Hand-over after the visit to a rural power utility. It feeds pumping stations and small works from 13.2 kV lines and needs a single-phase pole-mounted distribution transformer: 333 kVA, 13,200 V to 480 V, 60 Hz, 400 a year.

- **Site:** outdoors, inland, -25 to 40 °C. Self-cooled, with no fans or pumps; winding rise 65 K at full load.
- **Supply:** large motors start direct, so at full load the voltage may sag 2.5% at most. The ratio must adjust ±5% in 2.5% steps, from outside, with the line dead.
- **Losses:** at most 750 W unloaded, plus 2,800 W load loss.
- **Faults:** 95 kV impulse on the line side. It must survive a dead short at the 480 V terminals for half a second, with the line at full voltage.
- **Overpressure:** vents itself between 34 and 69 kPa, and can be vented by hand.
- **Size:** 1,300 mm wide, 1,300 deep, 1,600 high and 1,400 kg at most, ready to hang.
- **Mounting:** pole adapter plates 609.6 mm apart with 3/4 inch bolts, or a platform with M14 bolts on 824 x 368 mm. The upper pole support may carry everything, with a factor of five on breaking. The crane lifts it at two points, with the same factor.
- **Connections:** line wires 3 to 8 mm across; four-hole NEMA pads (14.3 mm holes on a 44.45 mm square) for the load; 1/2-13 earth bolts. IEEE C57.12.20 applies.
- **Transport and repair:** trucks on rough roads, 1 g of upward rebound. The utility's workshop must open it without cutting.

Factory cost should stay under 11,000 dollars.

We have a plate and welding shop, presses, machine tools, winding and paint lines. Regional suppliers offer castings, forgings, mouldings, extrusions, ceramics, rubber, plating, springs and fasteners.

# The design

The ratings give me the currents first: 333,000 / 13,200 = 25.2 A on the line side and 694 A at 480 V. The dead short will decide most of the structure, so I want the coil settled before I draw a tank.

I choose mineral oil. It insulates for 95 kV in small gaps and carries the heat out without a pump. A dry coil would need far more air round it and a weatherproof house as well.

**The coil and the short circuit**

The core is two wound loops of grain-oriented strip, back to back, each 75 mm thick and 250 wide. Their shared leg has about 0.036 m² of steel. At 15 V a turn the flux density is 15 / (4.44 x 60 x 0.036) = 1.56 T. That gives 32 low-voltage turns and 880 line turns. Taps at 924, 902, 880, 858 and 836 turns are exactly the steps asked for.

A single low-voltage winding inside the line winding is the simplest coil. Its leakage field is double that of a split winding, and its reactance roughly three times, which breaks the 2.5% sag. So I split the low-voltage winding, with 16 turns inside and 16 outside the line winding. I estimate 1.85% impedance. The price is fault current: 694 / 0.0185 is 37.5 kA, and I design for 39 kA, with a first peak of about 70 kA.

At that peak the field beside the outer foil is μ0 x 16 x 70,000 / 0.49 = 2.87 T, a pressure of 3.28 MPa. On a flat side of 246 x 490 mm that is 396 kN.

A round coil would carry this as a hoop. But round a 150 x 250 leg it needs windows 149 mm wide, even without oil ducts, against my 82. The core's corners would then stand 324 mm from the axis, in a tank of 326.6 inside radius, with no room for a frame. I keep the rectangular coil and let its flat sides lean on the core's outer legs. Behind each leg I put a box beam: a 228.6 x 12.7 strap and a 152.4 x 63.5 channel, both S355, welded together. Taken as simply supported over the 700 mm between lower and upper plate, a box sees 45 kN m over 132 cm³, or about 341 MPa. That is only 4% under yield, so it stays open. Three M20 bolts tie each box to the upper plate, at 66 kN a bolt.

Four die springs press the coil axially with 172 x 17.5 = 3 kN each. A millimetre of settling costs 6% of that, where a solid clamp would go slack.

The low-voltage winding is copper foil, 490 x 0.7, at 2.0 A/mm². Flat bars 4.76 thick lead out of it. They are 70 wide outside the coil but only 44 in the ducts, so the tail is the hottest place in a fault: 39,000 / 209 = 186 A/mm², about 133 K in half a second from 105 °C. That ends at 238 °C, under the 250 allowed for copper in oil. Links of copper foil join two of the bars to the wall bushings, so the coil can shift without loading porcelain.

**Getting 3 kW out**

I expect 650 W unloaded and 2,500 W load loss. The plain tank offers about 2.3 m². Eighteen panels of 900 x 295 add 9.6, so each square metre sheds some 265 W, and I estimate the oil at 48 K over the air. Two banks of nine panels would leave the rear free, but the unit would be 1,350 mm wide. Three banks of six make it 1,180.

The cost aim decides how the panels are made. There are 36 sheets in a unit, 14,400 a year, so one press die pays. The end sheets come from the same die and are left unpierced. Most of the other steel parts are laser-cut, sawn from standard section or turned from bar, with no tools of their own.

**Tank, cover and the holes through them**

The shell is 3.42 mm S355, 660 across, rolled and butt welded. Magnetic steel closing round a single 694 A stud would heat, so both low-voltage bushings sit in one pressed stainless plate welded into the wall.

The cover must come off without cutting. A bolted flange needs many bolts and a machined rim. I use a V-shaped band with one M10 bolt, which wedges the domed cover onto a hoop of 12.7 mm bar. The flange stops on the wall's edge, so the gasket is squeezed 20% and no more. A roll-formed band would waste less steel, but our bender can't hoop it, so the band is spun from a disc and the disc's flat goes to other work.

The line bushings are porcelain, turned wet and fired, because 800 a year don't need a mould. Pressboard washers lie between the porcelain and both cover and terminal, and end the squeeze of its gaskets. Five disc springs hold each terminal down while the rod warms and the seals settle. The low-voltage porcelains are pressed, as they carry lugs and a rib that stop them and their studs turning.

The tap switch has six contacts and a spring-loaded bridge that joins neighbours. Five positions, 36° apart, are set by an outside handle with a lock screw. It must only be turned dead, which the brief allows.

The relief valve is a brass poppet with an O-ring and a spring. I buy the O-rings, disc, die and garter springs, plugs, weld studs and fasteners.

**Hanging and lifting**

The upper hanger takes 12.4 kN of weight. The overhang adds a pull of 12.4 x 420 / 609.6 = 8.5 kN. Hangers and lugs are 9.53 mm S355 on pads of the same gauge, which spread the load over the thin wall. A hold-down bar on the frame is bolted to two brackets in the tank, and the core and coil are later lifted by that same bar.

**Order of assembly**

Floor, skid, shell and fittings are welded, then the radiators; the tank is leak-tested and painted. The coil is wound, the core laced through it, and both are baked and clamped in the frame. They go down onto two floor pins and are bolted. Switch, low-voltage bushings, links and leads follow, then oil under vacuum. The line leads are bolted on while the cover hangs about 300 mm over the rim. Hands work in that gap, so a stand on the floor must carry the cover, and not the hoist alone. Last come the band and the earth strap.

**What holds, and what I still owe**

- Ratio and taps: met by turns, 880 to 32 and ±5% in 2.5% steps.
- Sag: 1.85% at most by estimate; to be tested.
- Losses: estimated at 650 W of 750 and 2,500 W of 2,800; to be tested.
- 65 K rise: not shown. The oil's 48 K leave 17 K for the winding over its oil, which I must still work out.
- Cold: at -25 °C I estimate the oil's surface 1,044 mm above the ground, only just over the tap switch; to be tested.
- 95 kV impulse: to be tested. There is about 150 mm of air from terminal to cover. The surface path is only about 265 mm, enough inland (265 / 15 = 17.7 mm per kV of its class, against 16 for light pollution) but not on a salty coast.
- Short circuit: not shown. At the 836-turn tap the current is 37.5 x 880 / 836 = 39.5 kA, which puts the boxes at about 350 MPa of 355, and I expect local yielding at weld toes and at the upper plate's slot. The boxes need a heavier section and the slot more width, which gives its half-round ends a larger radius, and the weld toes must be worked out; then it is to be tested.
- Venting: 10 N on about 167 mm² is 60 kPa. To be tested, as only 9 kPa is left for spring scatter; the nut on the stem must trim each valve. The cap vents it by hand.
- Size: met, 1,180 x 1,145 x 1,445 mm of 1,300 x 1,300 x 1,600.
- Mass: met, about 1,255 kg of 1,400. My first allowance was 1,160; the bracing took the rest.
- Pole support: I estimate 80 MPa in the wall, a factor of 5.9 on 470 MPa; to be tested.
- Lifting: to be tested. The eye sees 30 MPa in shear; the wall behind the pads needs a proof lift.
- Rebound: to be tested. About 730 kg of core, coil and frame puts 3.6 kN on each bracket, 25 MPa at its weld. The hold-down bar, taken alone with the whole load in its middle, sees about 196 MPa, under its yield of 235. The thin tank wall is the doubt: 3,600 x 22.6 / (2 x 120 x 3.42² / 6) = 174 MPa if a bracket's whole width shares the load, and more near the bolt, which is off centre. That peak must be worked out, for repeated jolts too; a pad behind the bracket would lower it.
- Mounting and connections: met, with 22 mm hanger holes 609.6 apart in height, 16 mm skid holes on 824 x 368, eyebolts for 3 to 8 mm wire, 14.3 mm pad holes on 44.45 and 1/2-13 earth threads, except that the hanger's two holes, 63.5 apart, must be checked against the utility's adapter plate. The remaining clauses of IEEE C57.12.20 are still to be checked.
- Opening without cutting: met. The fitter must lay the line leads outward in a bow as the cover comes down; forced straight down, they come too near the frame. Nobody sees them once the cover is shut, and a flashover in oil can burst the tank. So a trough of 4 mm pressboard, bent wet, is glued on the upper board that holds the leads, with a channel under each bow. A lead that lies in its channel stays 78 mm above the frame's steel, over 40 from the tank wall and 350 from the other lead. To be tested: before release, lowering the cover over a coil outside the tank must show that both leads go into their channels and stay there.
- Cost: not costed. Material, bought parts and hours must be added up against the 11,000 dollars before release.

The outside terminals are bare, and only their height guards them. A low platform doesn't give that height: it must be raised or fenced until the live parts have the clearance that the utility's safety code asks.

design.py (build123d, millimetres) builds the pieces and their assembly, and ends with product, the parts list, where each made piece names the folder of its shop programs. Its other words: bodies: what moves as one, the first standing still; joins: how the copies of a body hold; joints: a tree, each at 0 in the pose drawn; after: joints that move first; holds_by: the pair that keeps a setting, or hand, or load; stops: copies that meet at the end of a range; followers: pushed along until they touch; springs: their two ends; order: each copy with the way it comes from, and how far; show: about six seconds of the product at work; comes_out: pulls right out; yearly: how many are made in a year; spec: the ratings, loads, sizes and flows of such a product; tools: tool points with their payload; harnesses: wires and cables with their ends, holds and runs, cut to length; fills: oil, gas, sand, potting or vacuum in a vessel, not drawn. Part 1 of 4:

FILE: design.py
"""333 kVA single-phase oil-immersed pole-type transformer, 13,200 / 480 V, 60 Hz."""
import functools
import math

from build123d import *


UP = (Align.CENTER, Align.CENTER, Align.MIN)
DOWN = (Align.CENTER, Align.CENTER, Align.MAX)
CUT = Mode.SUBTRACT
SIDES = (-1, 1)


def sin(degrees):
    return math.sin(math.radians(degrees))


def cos(degrees):
    return math.cos(math.radians(degrees))


def tan(degrees):
    return math.tan(math.radians(degrees))


def tap_drill(d):
    return math.ceil(round(10 * (d - PITCH[d]), 3)) / 10


# ---------------------------------------------------------------- sizes
# _Z is a height over the floor, _AT a distance from the tank's axis, _AZ an azimuth from the front toward +x.

# Rating
KVA = 333
HV_VOLTS, LV_VOLTS, HZ, TAPS = 13200, 480, 60, 5
HV_AMPS, LV_AMPS = round(1000 * KVA / HV_VOLTS, 1), round(1000 * KVA / LV_VOLTS)

# Standard parts
PITCH = {4: 0.7, 5: 0.8, 6: 1, 8: 1.25, 10: 1.5, 12: 1.75, 12.7: 25.4 / 13, 16.66: 25.4 / 19, 20: 2.5, 22: 1.5, 24: 1.5, 30: 2}  # of the threads, by diameter
HEX = {4: (7, 2.8, 3.2), 6: (10, 4, 5.2), 8: (13, 5.3, 6.8), 10: (16, 6.4, 8.4), 12: (18, 7.5, 10.8),
       12.7: (19.05, 7.9, 11.1), 20: (30, 12.5, 18), 24: (36, 15, 21.5), 30: (46, 18.7, 25.6)}  # across flats, head, nut
WASHER = {6: (6.4, 12, 1.6), 8: (8.4, 16, 1.6), 10: (10.5, 20, 2), 12: (13, 24, 2.5), 20: (21, 37, 3)}
WASHER_T = {d: sizes[2] for d, sizes in WASHER.items()}
WIDE_WASHER = (10.5, 30, 2.5)
DISC = {10: (10.2, 20, 1.1, 1.55), 30: (31, 63, 3.5, 4.9)}  # bore, outside, thickness, free height
DISC_H = {d: sizes[3] for d, sizes in DISC.items()}  # drawn unloaded; the nut presses each by three quarters of its cone, which gives the rated force
BAR_DISC = (10.5, 23, 2.5, 2.6)  # DIN 6796 M10: bore, outside, thickness, fitted height
LOCK_WASHER = {6: (6.1, 11.8, 1.6, 2.5), 8: (8.1, 14.8, 2, 3), 10: (10.2, 18.1, 2.2, 3.5), 12: (12.2, 21.1, 2.5, 4),
               12.7: (12.75, 22.07, 3.18, 4.34), 20: (20.2, 33.6, 4, 6)}  # DIN 127 B and ASME B18.21.1: least bore, outside, thickness, width
LOCK_T = {d: sizes[2] for d, sizes in LOCK_WASHER.items()}
NUT_H = {d: sizes[2] for d, sizes in HEX.items()}
CENTRE_HOLE = 4  # across the mouth, in pieces that are turned on a centre
CABLE_LUG_T = 1.2  # room for a ring lug under its washer
SQUEEZE = 0.2  # share of a flat gasket's thickness

# Skid and tank
SKID_L, SKID_H, SKID_W, SKID_T = 880, 88.9, 44.45, 6.35
SKID_Y, SKID_HOLE_D, SKID_HOLE_PITCH, SKID_HOLE_Y = 160, 16, 824, 24
TANK_R = 330
WALL = 3.42
FLOOR_D, FLOOR_T = 670, 7.94
FLOOR_RIB, FLOOR_RIB_X = (SKID_T, 2 * SKID_Y, 63.5), 150  # across the skid, so that pressure doesn't dish the floor
FLOOR_Z = SKID_H + FLOOR_T
RIM_Z, RIM_D = 1199, 12.7
RIM_AT = TANK_R + RIM_D / 2
INSERT_ARC, INSERT_H = 61, 146  # degrees and height of the non-magnetic plate round both LV bushings
SEAT_D, SEAT_AT, SEAT_SLOPE, SEAT_BEND = 96, 322.5, 35, 6  # the flats sunk into it
WELD_GAP = 0.3  # the least play on the diameter, round what is welded into the wall
ROLL_CLOSES = (TANK_R - WALL) / (TANK_R - WALL / 2)  # what is left of a hole's width at the inside face, once the wall is rolled
LUG_T, LUG_W, LUG_TOP_Z, LUG_CORNER = 9.53, 68, 1166, 6
LUG_H, LUG_EDGE_H, LUG_FOOT_W = 200, 80, 22  # the tapered foot
LUG_HOLE_D, LUG_HOLE_IN, LUG_STEP, LUG_STEP_X = 18, 20, 3, 34
ARCH_W, ARCH_H, ARCH_X, ARCH_DOWN, ARCH_DEPTH, ARCH_R, ARCH_CORNER = 26, 22, 45, 42, 2.5, 12, 3.5
LUG_PAD = (24, LUG_H + 20, LUG_T)  # degrees, height, thickness; the bare wall would yield under the lift
PLATE_W, PLATE_T, PLATE_Z, PLATE_AT, PLATE_HOLE_PITCH, PLATE_HOLE_D = 130, 1.9, 305, 345, 118, 3.3
HANGER_AZ, HANGER_TOP_Z, HANGER_PITCH = 135, 960, 609.6  # IEEE C57.12.20 type C support lugs, which bolt to the pole's adapter plates
HANGER_W, HANGER_H, HANGER_AT, HANGER_BEND = 170, 180, 420, 19
HANGER_HOLE, HANGER_HOLE_PITCH = 22, 63.5  # for two 3/4 inch bolts; closed, so that the unit can't jump off
HANGER_PAD = (44, 240, 9.53)  # degrees, height, thickness; spreads the pull of the hung unit
EARTH_BOSS_D, EARTH_AT = 25.4, 350
EARTH_THREAD, EARTH_DEPTH = 12.7, 18.5  # IEEE C57.12.20: 1/2-13 UNC, 11 deep at least
EARTH_BOSS_L, EARTH_PILOT_D, EARTH_BOLT_L, EARTH_STUD_L = 29, 20, 22.2, 16
LV_EARTH = (0, 840)  # azimuth, height
TANK_EARTH, COVER_BOND = (-150, 190), (155, 1140)
EARTH_BOSSES = (LV_EARTH, TANK_EARTH, COVER_BOND)
OIL_PORTS = ((-130, 125), (-150, 1146))  # drain and filler
PORT_D, PORT_FLANGE_D, PORT_L = 34.9, 44, 17
PLUG_D, PLUG_L, PLUG_COLLAR, PLUG_RING_T = 22, 14, 27, 1.5  # DIN 910 M22 x 1.5
BOSS_AT = 325  # inner end of the oil ports and the relief boss

# Radiators
BANK_AZ = (-52.5, 52.5, 180)
PANELS, PANEL_PITCH, PANEL_AT, PANEL_Z = 6, 36, 446, 645
PANEL_W, PANEL_H, PANEL_T = 295, 900, 1.9
SEAM, DISH, DISH_CORNER, DISH_SLOPE, PRESS_R = 7, 4.5, 16, 40, 2.5
GROOVES, GROOVE_PITCH, GROOVE_L, GROOVE_W, GROOVE_SLOPE = 3, 70, 520, 8, 35
DIMPLE_D, DIMPLE_PITCH = 18, (166, 88)
COLLAR_D, COLLAR_SLOPE = 132, 55
HEADER_D, HEADER_WALL, HEADER_PITCH, HEADER_AT = 88.9, 3.2, 730, 322
HEADER_L = PANEL_AT - PANEL_PITCH / 2 - HEADER_AT
HEADER_MOST = 1.01 * HEADER_D  # pipe at the top of its tolerance
HEADER_Z = [PANEL_Z + side * HEADER_PITCH / 2 for side in SIDES]
TIE_W, TIE_T, TIE_L = 28, WALL, (PANELS - 1) * PANEL_PITCH + 4
TIE_AT = PANEL_AT + (PANELS - 1) * PANEL_PITCH / 2

# Cover and band
RIM_GASKET = (2 * TANK_R, 679, 9.5)  # bore, outside, thickness; hugs the wall's top, and is shut in by rim, flange and skirt
COVER_Z = RIM_Z + RIM_D / 2 + RIM_GASKET[2] * (1 - SQUEEZE)  # underside of the flange
SHELL_H = COVER_Z - FLOOR_Z  # the flange stops on the wall's edge, which ends the squeeze
COVER_T, COVER_R, SHOULDER_AT, KNUCKLE_R, FLANGE_BEND = 3.42, 344, 318, 18, 8
SKIRT_AT, SKIRT_SLOPE = 339, 45
SKIRT_BEND_AT = SKIRT_AT - FLANGE_BEND * tan(SKIRT_SLOPE / 2)
CROWN_Z, DOME_R = 1264, 2200
BAND_T, BAND_R, BAND_LIP_AT, BAND_WEDGE, BAND_BEND = 2.66, 348, 332, 20, 3.5
BAND_GAP = 30  # at the rear
BAND_ROOF = COVER_Z - FLANGE_BEND + (FLANGE_BEND + COVER_T) / cos(BAND_WEDGE) - (BAND_R - BAND_T - SKIRT_BEND_AT) * tan(BAND_WEDGE)
BAND_SILL = RIM_Z - RIM_D / 2 / cos(BAND_WEDGE) + (BAND_R - BAND_T - RIM_AT) * tan(BAND_WEDGE)
BAND_Z = (BAND_ROOF + BAND_SILL) / 2
BAND_LUG_X, BAND_LUG_L, BAND_LUG_T, BAND_LUG_TIP = 18, 38.1, 19.05, 11
BAND_BOLT_AT, BAND_BOLT_L, BAND_BOLT_HOLE = 356, 140, 11
BAND_LUG_MITRE = math.degrees(math.asin((BAND_LUG_X + BAND_LUG_L / 2) / BAND_R))
BAND_LUG_FOOT = BAND_R * cos(BAND_LUG_MITRE) - BAND_BOLT_AT
BOND_LEAN, BOND_W, BOND_T = 7, 25, 1.21  # the cover's earth strap

# HV bushings; heights run from the underside of the porcelain's flange
HV_LEAN, HV_HOLE = 3.4, 54
HV_FLAT_D = 100  # a seat, coined flat in the dome
HV_FLAT_SUNK = (HV_FLAT_D / 2) ** 2 / (2 * DOME_R)
HV_GASKET, HV_STOP = (70.5, 85, 5), (55, 70, 4)  # a pressboard washer inside the gasket centres it, ends its squeeze and cushions the porcelain
HV_SEAT = HV_STOP[2] - HV_FLAT_SUNK  # flange over the dome
HV_FLANGE_D, HV_FLANGE_H, HV_TOP, HV_NECK_D = 92, 15, 139, 38
SHED_FIRST, SHED_PITCH, SHED_TIP, SHED_RISE = 35.5, 29.5, 8, 5
SHED_D, HV_CORE_D = (90, 86, 80, 75), (53, 49, 45, 42)
HV_SHANK_D, HV_SHANK_L, HV_BORE = 50, 245, 16  # ends under the oil at -25 C too
HV_SLEEVE, HV_ROOT_R = (HV_SHANK_D, 53.5, 8), 2  # paper, wound on the shank below its root; centres it and keeps it off the hole's edge
GARTER_D, GARTER_WIRE, GARTER_DOWN, GARTER_PLAY = 8, 1.6, 28, 0.2  # a garter spring, which beds itself all round in the shank's round groove
CLAMP, CLAMP_CONE = (53, 92, 9.53), 4
CLAMP_DOWN = GARTER_DOWN + (CLAMP[0] - HV_SHANK_D) / 2 + CLAMP_CONE - GARTER_D / 2 / cos(45)
JACKS, JACK_D, JACK_R, JACK_L = 4, 6, 38, 25  # tightened crosswise to 2.5 N m, which gives 8 kN
JACK_TIP = HV_STOP[2] + COVER_T
HV_SEAL, CAP_STOP, HV_CUSHION = (27, 36, 3), (11.5, 26, 1), (10.5, 40, 2)  # the seal is shut in a groove of the cap, which stops on a pressboard washer
HV_DISC, HV_DISC_FREE, HV_DISCS = (10.2, 28, 1.25, 1.5), 2.25, 5  # as fitted; in series they are pressed 3.75, two and a half turns of the nut, and follow the warm rod
ROD_PIN, ROD_PIN_UP, HV_SLOT = (5, 24), HV_TOP - 10, (25, 5.6, 14)  # a pin through the rod, in a slot in the porcelain, keeps the terminal from turning
CAP_UP = HV_TOP + CAP_STOP[2]
CAP_D, CAP_H, CAP_SKIRT, CAP_NECK_D, CAP_THREAD_L, CAP_HOLE_L = 45, 9, 3, 16, 12.3, 14.7
CAP_GROOVE = (26.5, 40.5, HV_SEAL[2] * (1 - SQUEEZE) - CAP_STOP[2])  # its outer wall runs on as the skirt, which sheds the rain over the neck
BARREL_UP, BARREL_BACK, BARREL_FRONT, BARREL_D = 30, 13, 12, (20, 26)
BARREL_BORE, CAST_DRAFT, CAP_WEB = 10.5, 2, (14, 21)
EYE, EYE_X, EYEBOLT_L, EYE_TRAVEL = (8.5, 22, 11), 1.5, 39, 9  # IEEE C57.12.20 eyebolt, conductors 3 to 8 across
EYEBOLT_THREAD_L = 26
EYE_SLOT_W, EYE_SLOT_R, EYE_SLOT_UP = EYE[2] + 0.5, 3.25, BARREL_UP - EYE[1] / 2 - 1
EYE_SLOT_X = EYE_X - math.sqrt(EYE[1] ** 2 - BARREL_BORE ** 2) / 2  # the eye's ball seats in the mouth of the bore
EYE_SLOT = ((CAP_WEB[0] / 2, EYE_SLOT_UP - 3), (EYE_SLOT_X, EYE_SLOT_UP))  # end and floor of each step; in front of the neck it runs right through
ROD_D, ROD_L, ROD_IN, ROD_THREADS, RUN_OUT = 11.112, 436, 10, (13, 40), 3
HV_TUBE_DOWN = HV_SHANK_L - 2  # short of the cushion, so that the rod is free to follow its springs
HV_TUBE = (ROD_D, 15, HV_TOP + HV_TUBE_DOWN - HV_SLOT[2])
HV_DISCS_DOWN = HV_SHANK_L + HV_CUSHION[2] + WIDE_WASHER[2]
HV_NUT_DOWN = HV_DISCS_DOWN + HV_DISCS * HV_DISC[3]
HV_LUG_DOWN = HV_NUT_DOWN + NUT_H[10]

# LV bushings: 1 kV, 1250 A, tank hole 56, stem M30 x 2
LV_AZ, LV_Z, LV_HOLE, STEM_D = (-17, 17), 988, 56, 30
LV_GASKET, LV_STOP = (73.5, 83.5, 4), (65, 73, 1.5)  # a step under the flange centres the gasket and stops on a pressboard washer, which ends the squeeze
LV_GAP = LV_GASKET[2] * (1 - SQUEEZE)
LV_STEP = LV_GAP - LV_STOP[2]
LV_FLANGE_AT = SEAT_AT + LV_GAP
LV_FLANGE_D, LV_FLANGE_H, LV_NOSE_D, LV_H = 86, 14, 66, 35
LV_SHANK_D, LV_SHANK_L, LV_BORE = 53, 22, 32
WALL_KEY, STUD_KEY = (9, 31), (9, 10)  # width and radius: the porcelain has two lugs in notches of the wall, and a rib in the stud's keyway
KEYWAY_W, NOTCH_R, KEYWAY_R, KEY_CORNER, KEY_SHORT = 10.5, 32.5, 9, 1.6, 0.75  # these take a porcelain that is fired 3% large or small, and its glaze
LV_SEAL, LV_RECESS_D = (30.2, 38.5, 3), 42  # sunk in the porcelain's nose
COLLAR_CUSHION = (LV_RECESS_D, 50, 1)
LV_RECESS_UP = LV_H + COLLAR_CUSHION[2] - LV_SEAL[2] * (1 - SQUEEZE)
STUD_AT = LV_FLANGE_AT + LV_H + COLLAR_CUSHION[2]  # underside of the stud's collar
STUD_COLLAR, STUD_HEAD, STUD_L, STUD_THREAD_L = (COLLAR_CUSHION[1], 6), (38, 40), 158, 80
KEYWAY_END, RIB_END = 3, 9  # under the collar
SPADE_T, SPADE_W, SPADE_L, SPADE_AT = 9.53, 84, 108, 388
SPADE_ROOT_W, SPADE_TAPER, SPADE_CORNER, SPADE_CLIP, SPADE_SLOT = 44, 24, 8, 7, SPADE_T + 0.1
NEMA_D, NEMA_PITCH, NEMA_EDGE = 14.3, 44.45, 17  # NEMA four-hole pad
WALL_CUSHION, BACK_RING, BACK_RECESS, END_CUSHION = (56, 84, 2), (32, 84, 26), (58, 16), (30.5, 70, 2)
PRESSURE_RING = (30.5, 66, 9.53)  # carries a disc spring's rim
BACK_RING_AT = SEAT_AT - WALL - WALL_CUSHION[2] - BACK_RING[2]
LV_CLAMP_AT = BACK_RING_AT - END_CUSHION[2]  # a ring, a disc spring and a nut clamp the bushing; a second set presses the link on a nut of its own
LV_NUT_GAP = 2  # so that neither nut unloads the other's thread
LINK_AT = LV_CLAMP_AT - PRESSURE_RING[2] - DISC_H[30] - STEM_D - LV_NUT_GAP  # the contact face

# Relief valve
RELIEF_Z = 1146
PIPE_D, PIPE_CORE = 16.66, 15.3
BONDED_SEAL, SEAL_BORE, SEAL_LIP = (19.63, 23.8, 2.03), 17.28, 0.3  # its steel ring, and its rubber lip
RELIEF_BOSS_D, RELIEF_BOSS_L, BOSS_CHAMFER = 25.4, 13, 0.5
VALVE_L, VALVE_THREAD, VALVE_COLLAR, VALVE_COLLAR_UP, VALVE_FLATS = 41, (14, 23), (25, 8), 28, (22, 6)
VALVE_AT = BOSS_AT + RELIEF_BOSS_L + BONDED_SEAL[2] - VALVE_COLLAR_UP
VALVE_NOSE_D, VALVE_NECK_D, VALVE_SPOUT_D = 14.2, 14.6, 19
VALVE_SPIGOT = (17.1, 1.8)  # centres the bonded seal
VALVE_GUIDE, VALVE_BORE, VALVE_INLET, VALVE_THROAT = (4.1, 6.5), 11.5, (6, 10), (14, 9)  # diameter and length or place
VALVE_SLEEVE = (7, 8)  # carries the guide on inside the spring, so that the open poppet droops 0.5 at the most
VALVE_MOUTH_D, VALVE_CONE = 15.5, 30  # the conical seat
VALVE_SEAT_AT = VALVE_AT + VALVE_L
VALVE_RING, VALVE_GROOVE, VALVE_LIFT = (12, 1.5), 1.85, 4
VALVE_PILOT, VALVE_LIP, VALVE_HEAD, VALVE_TIP = (7, 7), (13.4, 3), (18, 3), (5, 13)  # diameter and length
VALVE_TIP_RELIEF = (3.8, 2)
VALVE_STEM_D, VALVE_STEM_L, VALVE_STEM_IN, VALVE_STEM_THREADS = 4, 65.5, 6, (8, 13.5)
VALVE_SPRING = (0.8, 9, 16, 27, 7)  # wire, outside, fitted, free, coils: 10 N, lifts near 60 kPa
VALVE_NUT, VALVE_NUT_THREAD_L, VALVE_NUT_BORE = (9.525, 4), 6, 4.2
RED_CAP_D, RED_CAP_L, RED_CAP_SKIRT = 26, 27, 7
RED_CAP_BORE, RED_CAP_THREAD_L, HEAD_THREAD_L = 23, VALVE_TIP[1] + 1.5, VALVE_STEM_IN + 1.5

# Core: two wound loops back to back, 1.56 T at 15 V a turn
STRIP_W, STRIP_T, CORE_BUILD, WINDOW_W, WINDOW_H, WINDOW_R = 250, 0.27, 75, 82, 538, 5
CORE_BAND_W, CORE_BAND_T, CORE_BAND_Y = 32, 0.46, 20  # staggered, so that the loops bear on the earth strip and not on each other's bands
CORE_EARTH_Y, CORE_EARTH_X, CORE_EARTH_W, CORE_EARTH_T, CORE_EARTH_L, CORE_EARTH_SLOT = -70, 30, 25, 0.76, 200, 10
CORE_EARTH_BITE = 0.03  # of each loop into the soft strip
LOOP_W, LOOP_H = WINDOW_W + 2 * CORE_BUILD, WINDOW_H + 2 * CORE_BUILD
LOOP_X = (LOOP_W + CORE_EARTH_T) / 2 - CORE_EARTH_BITE
FRAME_T, FRAME_BEND, PAN_T, BOARD_T, PAD_T = 6.35, 11, 9.53, 3, 6
PAN_HALF = LOOP_H / 2 + PAD_T  # from the core's middle to base and pan, which hold it between two pads
CORE_Z = FLOOR_Z + FRAME_T + PAN_HALF
FRAME_TOP_Z = CORE_Z + PAN_HALF + PAN_T

# Coil: an LV foil section inside and outside the two halves of the HV winding
COIL_H, LV_COIL_H, HV_H = 520, 490, 462  # paper and barriers, foil, wire: 50 of creepage from HV to LV
DUCT, HV_DUCT, TAIL_W = 5, 12, 44  # the LV bars' tails lie in the narrow ducts
LV_TURNS, LV_FOIL, HV_TURNS, HV_WIRE = 16, (LV_COIL_H, 0.7), 462, (4.8, 2.5)  # in each half
TURN_VOLTS = LV_VOLTS / (2 * LV_TURNS)
EYE_W, EYE_L, EYE_R = 153, STRIP_W + 2, 3
COIL_BUILD = {"former": (4, 0), "lv inner": (13.5, DUCT), "barrier inner": (6, DUCT), "hv inner": (16.5, HV_DUCT),
              "hv outer": (16.5, HV_DUCT), "barrier outer": (6, HV_DUCT), "lv outer": (13.5, DUCT), "wrap": (1.85, DUCT)}  # build, end duct under it; the wrap fills the window
# The ducts are crescents, which round the coil's ends: there the outer foil bears a short circuit as a hoop; its flat sides lean on the core's legs, and these on the frame
LAYER = {}  # inside width, length and corner radius, and build
for _k, (_name, (_build, _)) in enumerate(COIL_BUILD.items()):
    _rows = list(COIL_BUILD.values())
    _under, _ducts = sum(row[0] for row in _rows[:_k]), sum(row[1] for row in _rows[:_k + 1])
    LAYER[_name] = (EYE_W + 2 * _under, EYE_L + 2 * (_under + _ducts), _under + EYE_R + _ducts, _build)
INSIDE = {name: sizes[1] / 2 for name, sizes in LAYER.items()}
OUTSIDE = {name: sizes[1] / 2 + sizes[3] for name, sizes in LAYER.items()}
END_FLAT = {name: sizes[0] - 2 * sizes[2] for name, sizes in LAYER.items()}
END_COLLAR_H, END_COLLAR_GAP, EDGE_STRIP_H = (COIL_H - HV_H) / 2, 144, (COIL_H - LV_COIL_H) / 2
STICK_W, STICK_PITCH = 10, 35  # the greatest pitch across an end's flat
CORNER_STICKS = {"lv inner": (), "barrier inner": (2,), "hv inner": (8, 3), "hv outer": (8, 5, 2), "barrier outer": (8, 5, 3, 1),
                 "lv outer": (4, 3, 2, 1), "wrap": (4, 3, 2, 1)}  # gauges that carry each layer round its corners, so that it is wound to its arc
WINDOW_BLOCK = (WINDOW_W - 2 * WINDOW_R, STRIP_W, (WINDOW_H - COIL_H) / 2)
END_BLOCK, END_BLOCK_X = (70, 47, PAN_HALF - COIL_H / 2), 120
END_BLOCK_Y = STRIP_W / 2 + BOARD_T + END_BLOCK[1] / 2
PRESSURE_BLOCK = (*END_BLOCK[:2], END_BLOCK[2] - 6)  # stands clear of the pan, so that only its spring presses it on the coil
DIE_SPRING_HOLE, DIE_SPRING_OD, DIE_SPRING_ID = 32, 30.7, 16.8
DIE_SPRING_FREE, DIE_SPRING_FITTED = 76, 58.5  # a steady 3 kN each; a millimetre of settling takes 6% of it
GUIDE_PIN, GUIDE_COLLAR = (12, 30), (15.5, 3)  # under the pan, in each spring
LEG_BARRIER = (BOARD_T, STRIP_W + 40, COIL_H)
YOKE_BARRIER = (2 * END_BLOCK_X + END_BLOCK[0], BOARD_T, (LOOP_H - COIL_H) / 2)

# HV leads, held 38 or more from earthed steel by three boards on two posts
TAP_LEAD_D, LINE_LEAD_D, LEAD_PLAY = 7, 11, 0.2  # over their crepe paper
TAP_LEAD_X, TAP_LEAD_PITCH, LINE_LEAD_X, LEAD_INSET = -45, 6, (12, 48), 6  # the taps leave the two middle layers, the line leads the first and the last
TAP_LAYERS = [("hv inner", OUTSIDE["hv inner"] - LEAD_INSET), ("hv outer", INSIDE["hv outer"] + LEAD_INSET)]
HV_LEADS = [*((name, TAP_LEAD_X + k * TAP_LEAD_PITCH, y) for k, (name, y) in enumerate(3 * TAP_LAYERS)),
            ("hv inner", LINE_LEAD_X[0], INSIDE["hv inner"] + LEAD_INSET), ("hv outer", LINE_LEAD_X[1], OUTSIDE["hv outer"] - LEAD_INSET)]
LEAD_D = (TAPS + 1) * [TAP_LEAD_D] + 2 * [LINE_LEAD_D]
COMB, CLEAT_HOUSED = (2 * END_BLOCK_X - END_BLOCK[0], 110, 16), 6  # the cleat's ends are housed in grooves of the pressure blocks
CLEAT, CLEAT_UP = (COMB[0] + 2 * CLEAT_HOUSED, *COMB[1:]), 45
CLEAT_Z = CORE_Z + COIL_H / 2 + CLEAT_UP
CLEAT_Y = STRIP_W / 2 + BOARD_T + CLEAT[1] / 2
CLEAT_HOLES = [(x, y, d + LEAD_PLAY) for (_, x, y), d in zip(HV_LEADS, LEAD_D)]
COMB_Z = CLEAT_Z + 90  # the comb turns the tap leads toward the switch, and keeps the line leads from them
COMB_SHIFTS = (TAPS + 1) * [(-20, 20)] + [(-12, -22), (20, -10)]
COMB_HOLES = [(x + dx, y + dy, d) for (x, y, d), (dx, dy) in zip(CLEAT_HOLES, COMB_SHIFTS)]
RAIL, RAIL_Y, RAIL_Z, RAIL_MITRE = (254, 80, CLEAT[2]), 121, 970, 45  # holds each line lead beside its rod; the mitres clear the switch
RAIL_HOLES = [(side * 120, 100, LINE_LEAD_D + LEAD_PLAY) for side in SIDES]
LINE_LEAD_SLACK, LINE_LEAD_BOW = 365, ((155, 108, 1010), (220, 95, 975), (230, 25, 970))  # from the rail to the lug; the bow stays under the cold oil
COMB_POST_D, COMB_POSTS = 15.9, [(side * 64, 144, 16) for side in SIDES]  # with their holes
COMB_POST_L = RAIL_Z - CLEAT_Z + CLEAT[2]
TROUGH_T, TROUGH_BEND, TROUGH_NOTCH = 4, 6, 24  # under the line leads' bows
TROUGH_X, TROUGH_UP, TROUGH_Y = (176, 262), (-30, -8, 30), (-30, 65, 112)  # lip and wall; floor, lip's top and wall's top over the rail's middle; front, strap's front and rear

# LV bars
BAR_W, BAR_T, BAR_BEND, BAR_X, BAR_HOLE, BAR_HOLE_PITCH, BAR_BOLT_L = 70, 4.76, 5, 45, 11, 35, 25
FLARE_UP, CRANK_UP, SERIES_UP, BAR_END = COIL_H / 2 + 5, COIL_H / 2 + 27, COIL_H / 2 + 72, 18  # over the core's middle
FLARE_LAG = 20  # of a flare's inner edge, so that the bar is nowhere narrower than its tail
LINK_FOILS, LINK_FOIL_T, LINK_DROP, LINK_BEND, LINK_BOLT_AT = 24, 0.2, 88, 40, 172
LINK_T = round(LINK_FOILS * LINK_FOIL_T, 1)
FLAG_Z, FLAG_W, FLAG_Y, FLAG_SLOT = LV_Z - LINK_DROP, 80, (140, 195), 16
SERIES_Y = INSIDE["lv outer"] - BAR_T  # where the two series bars lie on each other

# Brace on the core frame that holds the X1 and X2 bars together in a short circuit
BRACE_L, BRACE_H, BRACE_CLEAT_L, BRACE_CLEAT_T = 276, 30, 220, 22
BRACE_STUD_L, BRACE_STUD_HOLE = 45, 10
BRACE_NOTCH_W, BRACE_SLIT, BRACE_BOLT_X, BRACE_BOLT_L = BAR_W + 6, 1, 94, 180
BRACE_AT, BRACE_Z = INSIDE["lv inner"], FRAME_TOP_Z + BRACE_H / 2
BRACE_W = OUTSIDE["lv outer"] - BRACE_AT

# Core frame: a box beam behind each outer leg, tied by base and pan, takes the 396 kN with which a side of the coil pushes at the 70 kA peak
PAN_WAIST, PAN_LIP, LIP_X, LIP_PLAY = 110, 40, (100, 200), 2
PACKING, PACKING_PITCH = (BOARD_T, 36, COIL_H), 38  # driven in side by side between core and strap
PACKING_Y = [k * PACKING_PITCH for k in (-2.5, -1.5, 0.5, 1.5, 2.5)]  # the core's band lies in the gap
STRAP_X = LOOP_X + LOOP_W / 2 + PACKING[0]
STRAP_W, STRAP_T, SIDE_CHANNEL = 228.6, 12.7, (152.4, 63.5, 15.875)  # the channel's back, flange and wall; its toes are welded to the strap
SIDE_CAP = (STRAP_T + SIDE_CHANNEL[1], SIDE_CHANNEL[0], 25.4)
STRAP_H = 2 * PAN_HALF - SIDE_CAP[2]
VENT_D, VENT_PITCH = 16, STRAP_H - 40  # let the air out of a box, and the oil in
FRAME_BOLT_D, FRAME_BOLT_L, FRAME_BOLT_X, FRAME_BOLT_PITCH, FRAME_BOLT_HOLE = 20, 45, 273, 48, 21
FRAME_BOLT_Y = [k * FRAME_BOLT_PITCH for k in (-1, 0, 1)]
FRAME_R, FRAME_STEP = 321.5, ((268, 82, 20), (254, 121))  # the plan of base and pan, which passes the wall's brackets
FLOOR_PIN_D, FLOOR_PIN_L, FLOOR_PIN_LEAD, FRAME_HOLE = 12.7, 30, 4, 14
FLOOR_PINS = [(side * FRAME_BOLT_X, 0) for side in SIDES]
BEAM_L, BEAM_W, BEAM_H, BEAM_T, BEAM_EYE_D, BEAM_EYE_PITCH = 640, 50.8, 50.8, 4.76, 22, 200
BEAM_TURN = 25  # the hold-down bar lies askew, so that its brackets stand beside the boxes
HOLD_BOLT_X, HOLD_BOLT_L, BRACKET_AT, BRACKET_W, BRACKET_T, BRACKET_ASIDE = 304, 30, 288, 120, 12.7, 28
SHIM, SHIM_CORNER = (30, 36, 6.35), 4  # between bar and bracket; a thinner or thicker gauge takes up the scatter of tank and frame
BRACKET_Z = FRAME_TOP_Z - SHIM[2]
PAD, PAD_WINDOW, PAD_CORNER = (2 * LOOP_W - 20, STRIP_W), (2 * LOOP_W - 80, 2 * CORE_BAND_Y + CORE_BAND_W + 8), 5
FRAME_STUD, BRACKET_STUD = (165, 135, FRAME_TOP_Z, 10), (241, 194, BRACKET_Z, 85)  # place, and the turn of the earth wire's lug

# Tap switch; depths run inward from the floor of the gasket's groove
TAP_AZ, TAP_Z, TAP_STEP = -150, 979, 36
TAP_SWING = (TAPS - 1) * TAP_STEP / 2
TAP_GASKET, TAP_HUB_D = (27.5, 40, 3), 53
TAP_GROOVE = (27, 45, TAP_GASKET[2] * (1 - SQUEEZE))  # in the hub, which stops on the seat
TAP_SEAT_D, TAP_SEAT_T, TAP_SEAT_AT = 60, 9.53, 323.5
TAP_AT = TAP_SEAT_AT - TAP_GROOVE[2]
NECK_D, NECK_L, NECK_THREAD_L, NECK_FLAT, NECK_PLAY = 24, 30, 18, 10.8, 0.25  # M24 x 1.5, keyed by a flat
SWITCH_D, POST_R, POST_ANGLES, POST_DEPTH, TAP_BOARD_T, POST_SCREW_L = 124, 54, (30, 150, 270), 58, 6, 19
POST_SCREW_D, POST_PILOT, POST_HOLE, MOULD_DRAFT = 4.8, (4, 3.7, 15), 5.5, 1
SHAFT_D, SHAFT_PLAY, SHAFT_GUIDE, SHAFT_RING, SHAFT_RING_UP, SHAFT_GROOVE, CROSS_PIN_D = 12, 0.08, 12.2, (9, 2), (6, 16), 2.7, 4
CONTACT_R, CONTACT_HEAD, CONTACT_L, CONTACT_THREAD_L, CONTACT_HOLE = 36, (14, 4), 22, 18, 6.2
CONTACT_ANGLES = [-k * TAP_STEP for k in range(TAPS + 1)]
TAP_LUG_DEPTH = POST_DEPTH + TAP_BOARD_T + WASHER_T[6] + 3
BRIDGE_W, BRIDGE_T, BRIDGE_CHAMFER = 12, 8, 1
BRIDGE_SPAN, BRIDGE_R = 2 * CONTACT_R * sin(TAP_STEP / 2), CONTACT_R * cos(TAP_STEP / 2)
BRIDGE_DEPTH = POST_DEPTH - CONTACT_HEAD[1]
BRIDGE_SPRING = (1, 8, 15, 21, 6)  # wire, outside, fitted, free, coils: 26 N
ROTOR_T, ROTOR_R, ROTOR_HUB_D, ROTOR_PIN_L, ROTOR_DEPTH = 24, 45.5, 26, 24, BRIDGE_DEPTH - 3
SWITCH_DISC, SWITCH_BOSS = (4, 10), ROTOR_DEPTH - ROTOR_T
BRIDGE_SUNK = BRIDGE_T - (BRIDGE_DEPTH - ROTOR_DEPTH)
BRIDGE_POCKET, SPRING_POCKET = BRIDGE_SUNK + 2, (BRIDGE_SPRING[1] + 1, BRIDGE_SUNK + BRIDGE_SPRING[2])
INDEX_D, INDEX_T, INDEX_R, LOCK_HOLE, DETENT_HOLE, TICK_R, TICK_L = 96, 4.76, 41, 5.5, 3.2, 31, 8
TAP_ANGLES = [90 - TAP_SWING + k * TAP_STEP for k in range(TAPS)]
HANDLE_W, HANDLE_L, HANDLE_H, HANDLE_END_H, HANDLE_GAP, HANDLE_PIN_UP = 20, 98, 28, 16, 0.8, 21
INDEX_AT = TAP_SEAT_AT + TAP_SEAT_T
HANDLE_AT = INDEX_AT + INDEX_T + HANDLE_GAP
HANDLE_BACK_L, HANDLE_ARCH = 59, (46, TAP_AT + NECK_L + HANDLE_GAP - HANDLE_AT)
CROSS_PINS_UP = (ROTOR_T / 2 - ROTOR_DEPTH, HANDLE_AT + HANDLE_PIN_UP - TAP_AT)
STOP_PIN = (5, 12)
KEY_PIN, KEY_R, KEY_HOLE, KEY_DEPTH = (4, 10), 22, 4.3, 6  # takes the hand's torque from the index plate into the tank's seat
BALL_D, BALL_STROKE, PLUNGER_GAP = 4.5, 1.5, 0.5  # the plunger is screwed in until it clears the plate by that gap
BALL_PRESSED = BALL_STROKE - PLUNGER_GAP - (BALL_D - math.sqrt(BALL_D ** 2 - DETENT_HOLE ** 2)) / 2  # when it sits in a hole
STOP_R = (HANDLE_W + STOP_PIN[0]) / 2 / cos(TAP_SWING)
LOCK_L, LOCK_TURN = 20, 1620  # the lock screw, and the degrees that draw it out of the index plate

# Tank earth connector, for a wire of up to 50 mm2
CONNECTOR_H, CONNECTOR_TANG, CONNECTOR_ROOT_R, CONNECTOR_BOLT_HOLE = 25.4, 4, 1.524, 13.5
CONNECTOR_DROP, CONNECTOR_TOP, CONNECTOR_BLOCK, CONNECTOR_WIRE = 30, 14, 20, (10, 10)  # the wire's hole, and its height


# ---------------------------------------------------------------- places

FLIP = Rot(180, 0, 0)


def on_wall(azimuth, z, at=0):
    """A frame on the tank's wall: z points outward, y up."""
    return Pos(0, 0, z) * Rot(0, 0, azimuth) * Rot(90, 0, 0) * Pos(0, 0, at)


def on_dome(lean, turn=0):
    """A frame on the cover's outside, z along its normal."""
    return Pos(0, 0, CROWN_Z - DOME_R) * Rot(0, 0, turn) * Rot(0, lean, 0) * Pos(0, 0, DOME_R)


def up(distance):
    return Pos(0, 0, distance)


def polar(radius, angle, z=0):
    return Pos(radius * cos(angle), radius * sin(angle), z)


def wall_hole(azimuth, z, d):
    """It keeps its play at the inside face of the rolled wall, round the thickest pipe too; what is welded in lies low in it."""
    hole = math.ceil(10 * ((HEADER_MOST if d == HEADER_D else d) + WELD_GAP) / ROLL_CLOSES) / 10
    return azimuth, z + (hole - d - WELD_GAP) / 2, hole


def stick_places(layer, end):
    """Gauge and place of the sticks under one end of a layer: evenly across the flat, and round each corner where the crescent is as deep as they are thick."""
    duct, radius, flat = COIL_BUILD[layer][1], LAYER[layer][2], END_FLAT[layer]
    spaces = math.ceil((flat - STICK_W) / STICK_PITCH)
    for x in ((k / spaces - 0.5) * (flat - STICK_W) for k in range(spaces + 1)):
        if end > 0 or duct == HV_DUCT or 2 * abs(x) > TAIL_W + STICK_W:
            yield duct, Pos(x, end * (INSIDE[layer] - duct / 2))
    for gauge in CORNER_STICKS[layer]:
        edge = math.hypot(radius - duct + gauge, STICK_W / 2)
        turn = math.degrees(math.asin((radius ** 2 - edge ** 2 - duct ** 2) / (2 * edge * duct)) - math.asin(STICK_W / 2 / edge))
        for side in SIDES:
            yield gauge, Pos(side * (flat / 2 + duct), end * (INSIDE[layer] - radius)) * Rot(0, 0, -end * side * turn) * Pos(0, end * (radius - duct + gauge / 2))


STICKS = {}  # layer, end and place, by gauge
for _name in CORNER_STICKS:
    for _end in SIDES:
        for _gauge, _at in stick_places(_name, _end):
            STICKS.setdefault(_gauge, []).append((_name, _end, _at))
HV = [on_dome(side * HV_LEAN) * up(HV_SEAT) for side in SIDES]
EYE_NUTS = [at * Pos(-BARREL_BACK, 0, CAP_UP + BARREL_UP) * Rot(0, -90, 0) for at in HV]
LV = [on_wall(azimuth, LV_Z) for azimuth in LV_AZ]
LV_CLAMPS = [at * up(face) * FLIP for face in (LV_CLAMP_AT, LINK_AT - LINK_T) for at in LV]
BANKS = [on_wall(azimuth, PANEL_Z) for azimuth in BANK_AZ]
RELIEF, TAP, CORE = on_wall(0, RELIEF_Z), on_wall(TAP_AZ, TAP_Z), up(CORE_Z)
SWITCH = TAP * up(TAP_AT)
CONTACTS = [SWITCH * polar(CONTACT_R, angle) * FLIP for angle in CONTACT_ANGLES]
HANGERS = [on_wall(HANGER_AZ, HANGER_TOP_Z - k * HANGER_PITCH) for k in range(2)]
WALL_FITTINGS = [*((azimuth, z, HEADER_D) for azimuth in BANK_AZ for z in HEADER_Z), *((*port, PORT_D) for port in OIL_PORTS),
                 *((*boss, EARTH_PILOT_D) for boss in EARTH_BOSSES), (0, RELIEF_Z, RELIEF_BOSS_D), (TAP_AZ, TAP_Z, TAP_SEAT_D)]
WALL_HOLES = [wall_hole(*fitting) for fitting in WALL_FITTINGS]
BRACE_CLEATS = [on_wall(0, BRACE_Z, BRACE_AT + BRACE_W), on_wall(0, BRACE_Z, BRACE_AT) * Rot(0, 180, 0)]  # front and rear
BRACE_HEADS, BRACE_NUTS = ([at * Pos(side * BRACE_BOLT_X, 0, BRACE_CLEAT_T) for side in SIDES] for at in BRACE_CLEATS)
BRACE_STUDS = [Pos(side * END_BLOCK_X, -END_BLOCK_Y, FRAME_TOP_Z) for side in SIDES]
LINK_BOLTS = [[Rot(0, 0, azimuth) * Pos(side * BAR_HOLE_PITCH / 2, -LINK_BOLT_AT, FLAG_Z) for side in SIDES] for azimuth in LV_AZ]
BAR_JOINTS = [*(Pos(side * BAR_HOLE_PITCH / 2 - BAR_X, 0, 0) * on_wall(0, CORE_Z + SERIES_UP, SERIES_Y) for side in SIDES), *LINK_BOLTS[0], *LINK_BOLTS[1]]
BAR_HEADS = [at * up(thickness) for at, thickness in zip(BAR_JOINTS, 2 * [BAR_T] + 4 * [LINK_T])]
FRAME_BOLTS = [Pos(side * FRAME_BOLT_X, y, FRAME_TOP_Z) for side in SIDES for y in FRAME_BOLT_Y]
BRACKETS = [Rot(0, 0, BEAM_TURN + turn) * Pos(HOLD_BOLT_X, 0, BRACKET_Z) for turn in (180, 0)]
HOLD_BOLTS = [at * up(SHIM[2] + BEAM_T) for at in BRACKETS]
BAND_ENDS = [Pos(side * (BAND_LUG_X + BAND_LUG_L), BAND_BOLT_AT, BAND_Z) * Rot(0, side * 90, 0) for side in SIDES]
EARTH_BOLTS = [on_wall(*TANK_EARTH, EARTH_AT + CONNECTOR_TANG), on_wall(*COVER_BOND, EARTH_AT + BOND_T + WASHER_T[12])]
EARTH_STUDS = [(on_dome(BOND_LEAN, COVER_BOND[0] - 90), BOND_T), (Pos(CORE_EARTH_X, CORE_EARTH_Y, FRAME_TOP_Z), CORE_EARTH_T),
               *((Pos(*at) * Rot(0, 0, turn), CABLE_LUG_T) for *at, turn in (FRAME_STUD, BRACKET_STUD))]  # each with what it clamps


# ---------------------------------------------------------------- shapes that several pieces share

def ring(bore, outside, thickness):
    with BuildPart() as part:
        Cylinder(outside / 2, thickness, align=UP)
        Hole(bore / 2)
    return part.part


def block(sizes):
    with BuildPart() as part:
        Box(*sizes)
    return part.part


def channel(length, back, flange, wall):
    with BuildPart() as part:
        with BuildSketch(Plane.YZ):
            Rectangle(back, flange, align=(Align.CENTER, Align.MIN))
            with Locations((0, wall)):
                Rectangle(back - 2 * wall, flange, align=(Align.CENTER, Align.MIN), mode=CUT)
        extrude(amount=length / 2, both=True)
    return part.part


def outline(*corners):
    """A sketch through corners (u, v) or (u, v, radius)."""
    points = [corner[:2] for corner in corners]
    clockwise = sum(a[0] * b[1] - a[1] * b[0] for a, b in zip(points, points[1:] + points[:1])) < 0
    with BuildSketch() as sketch:
        Polygon(*(points[::-1] if clockwise else points), align=None)
        for u, v, radius in (corner for corner in corners if len(corner) == 3):
            fillet(sketch.vertices().sort_by_distance((u, v, 0))[0], radius)
    return sketch.sketch


def bent(path, thickness, radius):
    """The section of a sheet whose middle follows path, bent to that inside radius."""
    with BuildSketch() as sketch:
        with BuildLine():
            FilletPolyline(*path, radius=radius + thickness / 2)
        trace(line_width=thickness)
    return sketch.sketch


def hexagon(flats, height):
    corner = flats / 2 / cos(30)
    bevel = 0.8 * (corner - flats / 2)
    with BuildPart() as part:
        with BuildSketch():
            RegularPolygon(corner, 6)
        extrude(amount=height)
        with BuildSketch(Plane.XZ):
            add(outline((0, 0), (flats / 2 - 0.1, 0), (corner + 0.1, bevel), (corner + 0.1, height - bevel), (flats / 2 - 0.1, height), (0, height)))
        revolve(axis=Axis.Z, mode=Mode.INTERSECT)
    return part.part


def blind_thread(d, length):
    """The room of a tapped hole that runs up from z = 0 and ends in the drill's point."""
    core, drilled = tap_drill(d) / 2, length + 2 * PITCH[d]
    with BuildPart() as room:
        with BuildSketch(Plane.XZ):
            add(outline((0, 0), (d / 2, 0), (d / 2, length), (core, length), (core, drilled), (0, drilled + core / tan(59))))
        revolve(axis=Axis.Z)
    return room.part


def keyed_hole():
    """The hole that takes the tap switch's neck and stops it turning."""
    with BuildSketch() as sketch:
        Circle(NECK_D / 2 + NECK_PLAY)
        with Locations((0, NECK_FLAT + NECK_PLAY)):
            Rectangle(NECK_D, NECK_D, align=(Align.CENTER, Align.MIN), mode=CUT)
    return sketch.sketch


# ---------------------------------------------------------------- tank

def wall_sector(arc, height, inside, outside):
    """Part of a ring about the y axis, astride +z."""
    with BuildPart() as sector:
        with BuildSketch(Plane.ZY.rotated((0, -arc / 2, 0))):
            with Locations(((inside + outside) / 2, 0)):
                Rectangle(outside - inside, height)
        revolve(axis=Axis.Y, revolution_arc=arc)
    return sector.part


def make_tank_shell():
    with BuildPart() as shell:
        Cylinder(TANK_R, SHELL_H, align=UP)
        Hole(TANK_R - WALL)
        add(on_wall(0, LV_Z - FLOOR_Z) * wall_sector(INSERT_ARC, INSERT_H, TANK_R - 2 * WALL, TANK_R + WALL), mode=CUT)
        for azimuth, z, d in WALL_HOLES:
            with Locations(on_wall(azimuth, z - FLOOR_Z, TANK_R)):
                Cylinder(d / 2, d, mode=CUT)
    return shell.part


def make_tank_rim():
    with BuildPart() as rim:
        Torus(RIM_AT, RIM_D / 2)
    return rim.part

@functools.cache
def insert_form(skin, margin=0):
    """All that lies behind the LV insert's oil side (skin 0) or its air side (skin WALL), with that margin of height and degrees."""
    inset, depth = WALL - skin, 2 * (TANK_R - SEAT_AT)
    floor = SEAT_D / 2 + inset * tan(SEAT_SLOPE / 2)
    with BuildPart() as form:
        add(wall_sector(INSERT_ARC + margin, INSERT_H + margin, TANK_R / 2, TANK_R - inset))
        with Locations(*[Rot(0, azimuth, 90) * up(SEAT_AT - inset) for azimuth in LV_AZ]):
            Cone(floor, floor + depth / tan(SEAT_SLOPE), depth, align=UP, mode=CUT)
        fillet(form.faces().filter_by(GeomType.CONE).edges().filter_by(GeomType.BSPLINE), SEAT_BEND + skin)
        fillet([edge for edge in form.edges().filter_by(GeomType.CIRCLE) if abs(edge.radius - floor) < 0.01], SEAT_BEND + inset)
    return form.part


def make_lv_insert():
    """Stainless, so that no magnetic steel closes round a single LV stud; butt welded into the wall and ground flush."""
    with BuildPart() as insert:
        add(insert_form(WALL))
        add(insert_form(0, WALL), mode=CUT)
        with BuildSketch(*[Rot(0, azimuth, 0) * up(SEAT_AT) for azimuth in LV_AZ]):
            Circle(LV_HOLE / 2)
            RectangleRounded(KEYWAY_W, 2 * NOTCH_R, KEY_CORNER)
        extrude(amount=-WALL, mode=CUT)
    return insert.part


def wall_pad(arc, height, thickness):
    return wall_sector(arc, height, TANK_R, TANK_R + thickness)


def make_lug_pad():
    return wall_pad(*LUG_PAD)


def make_hanger_pad():
    return wall_pad(*HANGER_PAD)


def make_tap_seat():
    with BuildPart() as seat:
        with BuildSketch():
            Circle(TAP_SEAT_D / 2)
            add(keyed_hole(), mode=CUT)
        extrude(amount=TAP_SEAT_T)
        with Locations((0, -KEY_R, TAP_SEAT_T - KEY_DEPTH)):  # blind, so that no oil passes
            Cylinder(KEY_PIN[0] / 2, KEY_DEPTH, align=UP, mode=CUT)
            Cone(0, KEY_PIN[0] / 2, KEY_PIN[0] / 2 / tan(59), align=DOWN, mode=CUT)
    return seat.part


def make_tank_floor():
    with BuildPart() as floor:
        Cylinder(FLOOR_D / 2, FLOOR_T, align=UP)
        with Locations(*FLOOR_PINS):
            Hole((FLOOR_PIN_D + WELD_GAP) / 2)
    return floor.part


def make_floor_pin():
    with BuildPart() as pin:
        Cylinder(FLOOR_PIN_D / 2, FLOOR_PIN_L, align=UP)
        chamfer(pin.edges().sort_by(Axis.Z)[-1], FLOOR_PIN_LEAD)
    return pin.part


def make_skid_channel():
    with BuildPart() as skid:
        add(channel(SKID_L, SKID_H, SKID_W, SKID_T))
        with Locations(Pos(0, SKID_H / 2, SKID_HOLE_Y) * Rot(90, 0, 0)), GridLocations(SKID_HOLE_PITCH, 0, 2, 1):
            Cylinder(SKID_HOLE_D / 2, SKID_T, align=UP, mode=CUT)
    return skid.part


def make_floor_rib():
    return block(FLOOR_RIB)


def make_lifting_lug():
    left, right, sill = ARCH_X - ARCH_W / 2, ARCH_X + ARCH_W / 2, -ARCH_DOWN - ARCH_H
    with BuildPart() as lug:
        with BuildSketch():
            add(outline((LUG_PAD[2], -LUG_STEP), (LUG_STEP_X - LUG_STEP, -LUG_STEP, LUG_STEP), (LUG_STEP_X, 0, LUG_STEP), (LUG_W, 0, LUG_CORNER),
                        (LUG_W, -LUG_EDGE_H, 2 * LUG_CORNER), (LUG_FOOT_W, -LUG_H, LUG_CORNER), (LUG_PAD[2], -LUG_H)))
            with Locations((LUG_W - LUG_HOLE_IN, -LUG_HOLE_IN)):
                Circle(LUG_HOLE_D / 2, mode=CUT)
        extrude(amount=LUG_T / 2, both=True)
        with BuildSketch(*[Plane.XY.offset(side * LUG_T / 2) for side in SIDES]):  # arched recess under the eye
            add(outline((left, sill, ARCH_CORNER), (right, sill, ARCH_CORNER), (right, -ARCH_DOWN, ARCH_R), (left, -ARCH_DOWN, ARCH_R)))
        extrude(amount=ARCH_DEPTH, both=True, mode=CUT)
    return lug.part


def wall_bracket(width, at, thickness, radius, pad=0):
    """The section of a U whose face lies on v = 0 and whose legs end on the tank, or on a pad that thick."""
    leg = (width - thickness) / 2
    foot = math.sqrt((TANK_R + pad) ** 2 - (leg - thickness / 2) ** 2) - at
    return bent([(-leg, foot), (-leg, -thickness / 2), (leg, -thickness / 2), (leg, foot)], thickness, radius)


def make_nameplate_bracket():
    with BuildPart() as bracket:
        with BuildSketch(Plane.XZ):
            add(wall_bracket(PLATE_W, PLATE_AT, PLATE_T, PLATE_T))
        extrude(amount=PLATE_W / 2, both=True)
        with GridLocations(PLATE_HOLE_PITCH, PLATE_HOLE_PITCH, 2, 2):
            Hole(PLATE_HOLE_D / 2)
    return bracket.part


def make_pole_hanger():
    with BuildPart() as hanger:
        with BuildSketch(Plane.XZ):
            add(wall_bracket(HANGER_W, HANGER_AT, LUG_T, HANGER_BEND, HANGER_PAD[2]))
        extrude(amount=HANGER_H / 2, both=True)
        with GridLocations(HANGER_HOLE_PITCH, 0, 2, 1):
            Hole(HANGER_HOLE / 2)
    return hanger.part


def make_earth_boss():
    with BuildPart() as boss:
        Cylinder(EARTH_BOSS_D / 2, EARTH_AT - TANK_R, align=DOWN)
        Cylinder(EARTH_PILOT_D / 2, EARTH_BOSS_L, align=DOWN)
        chamfer(boss.edges().sort_by(Axis.Z)[-1], 1.5)
        chamfer(boss.edges().sort_by(Axis.Z)[0], BOSS_CHAMFER)
        add(FLIP * blind_thread(EARTH_THREAD, EARTH_DEPTH), mode=CUT)
    return boss.part


def make_oil_port():
    """A weld flange: its pilot passes the wall, its shoulder lies on it."""
    pilot = TANK_R - BOSS_AT
    with BuildPart() as port:
        Cylinder(PORT_D / 2, pilot, align=UP)
        with Locations((0, 0, pilot)):
            Cylinder(PORT_FLANGE_D / 2, PORT_L - pilot, align=UP)
        chamfer(port.edges().sort_by(Axis.Z)[0], BOSS_CHAMFER)
        chamfer(port.edges().sort_by(Axis.Z)[-1], 1.5)
        Hole(PLUG_D / 2)
    return port.part


def make_relief_boss():
    with BuildPart() as boss:
        Cylinder(RELIEF_BOSS_D / 2, RELIEF_BOSS_L, align=UP)
        chamfer(boss.edges().filter_by(GeomType.CIRCLE), BOSS_CHAMFER)
        Hole(PIPE_D / 2)
    return boss.part


def make_support_bracket():
    with BuildPart() as bracket:
        with BuildSketch():
            with Locations((BRACKET_AT - HOLD_BOLT_X, BRACKET_ASIDE)):
                RectangleRounded(BRACKET_W, BRACKET_W, 8, align=(Align.MIN, Align.CENTER))
            with Locations((-HOLD_BOLT_X, 0)):
                Circle(TANK_R - WALL, mode=Mode.INTERSECT)
        extrude(amount=-BRACKET_T)
        Hole(12 / 2)
    return bracket.part


# ---------------------------------------------------------------- radiators

@functools.cache
def panel_form(skin):
    """All that lies under a panel sheet's oil side (skin 0) or its air side (skin PANEL_T)."""
    rise = PANEL_PITCH / 2 - PANEL_T - DISH
    seam = SEAM - skin * tan(DISH_SLOPE / 2)
    flank = DISH / tan(GROOVE_SLOPE) - skin * tan(GROOVE_SLOPE / 2)
    collar = COLLAR_D / 2 + skin * tan(COLLAR_SLOPE / 2)

    def creases(z):
        level = form.edges().filter_by_position(Axis.Z, z - 0.01, z + 0.01)
        return [edge for edge in level if abs(edge.center().X) < PANEL_W / 2 - 1 and abs(edge.center().Y) < PANEL_H / 2 - 1]

    def of_collar(edge):
        return edge.geom_type == GeomType.CIRCLE and edge.radius > HEADER_D / 2

    with BuildPart() as form:
        with Locations((0, 0, skin)):
            Box(PANEL_W, PANEL_H, 10 + skin, align=DOWN)
        with BuildSketch(Plane.XY.offset(skin)):
            RectangleRounded(PANEL_W - 2 * seam, PANEL_H - 2 * seam, DISH_CORNER + SEAM - seam)
        extrude(amount=DISH, taper=90 - DISH_SLOPE)
        with BuildSketch(Plane.XY.offset(skin + DISH)):  # grooves and dimples, where the two sheets are spot welded
            with GridLocations(GROOVE_PITCH, 0, GROOVES, 1):
                SlotCenterToCenter(GROOVE_L, GROOVE_W + 2 * flank, rotation=90)
            with GridLocations(0, HEADER_PITCH, 1, 2), GridLocations(*DIMPLE_PITCH, 2, 2):
                Circle(DIMPLE_D / 2 + flank)
        extrude(amount=-DISH, taper=90 - GROOVE_SLOPE, mode=CUT)
        with Locations((0, 0, skin + DISH)), GridLocations(0, HEADER_PITCH, 1, 2):
            Cone(collar, collar - rise / tan(COLLAR_SLOPE), rise, align=UP)
        fillet(creases(skin) + [edge for edge in creases(skin + DISH) if of_collar(edge)], PRESS_R + PANEL_T - skin)
        fillet(creases(skin + DISH + rise) + [edge for edge in creases(skin + DISH) if not of_collar(edge)], PRESS_R + skin)
    return form.part


@functools.cache
def make_radiator_end_sheet():
    with BuildPart() as sheet:
        add(panel_form(PANEL_T))
        add(panel_form(0), mode=CUT)
    return sheet.part


def make_radiator_sheet():
    with BuildPart() as sheet:
        add(make_radiator_end_sheet())
        with GridLocations(0, HEADER_PITCH, 1, 2):
            Hole(HEADER_D / 2 - HEADER_WALL)
    return sheet.part


def make_header_pipe():
    return ring(HEADER_D - 2 * HEADER_WALL, HEADER_D, HEADER_L)


def make_tie_strip():
    return block((TIE_L, TIE_W, TIE_T))
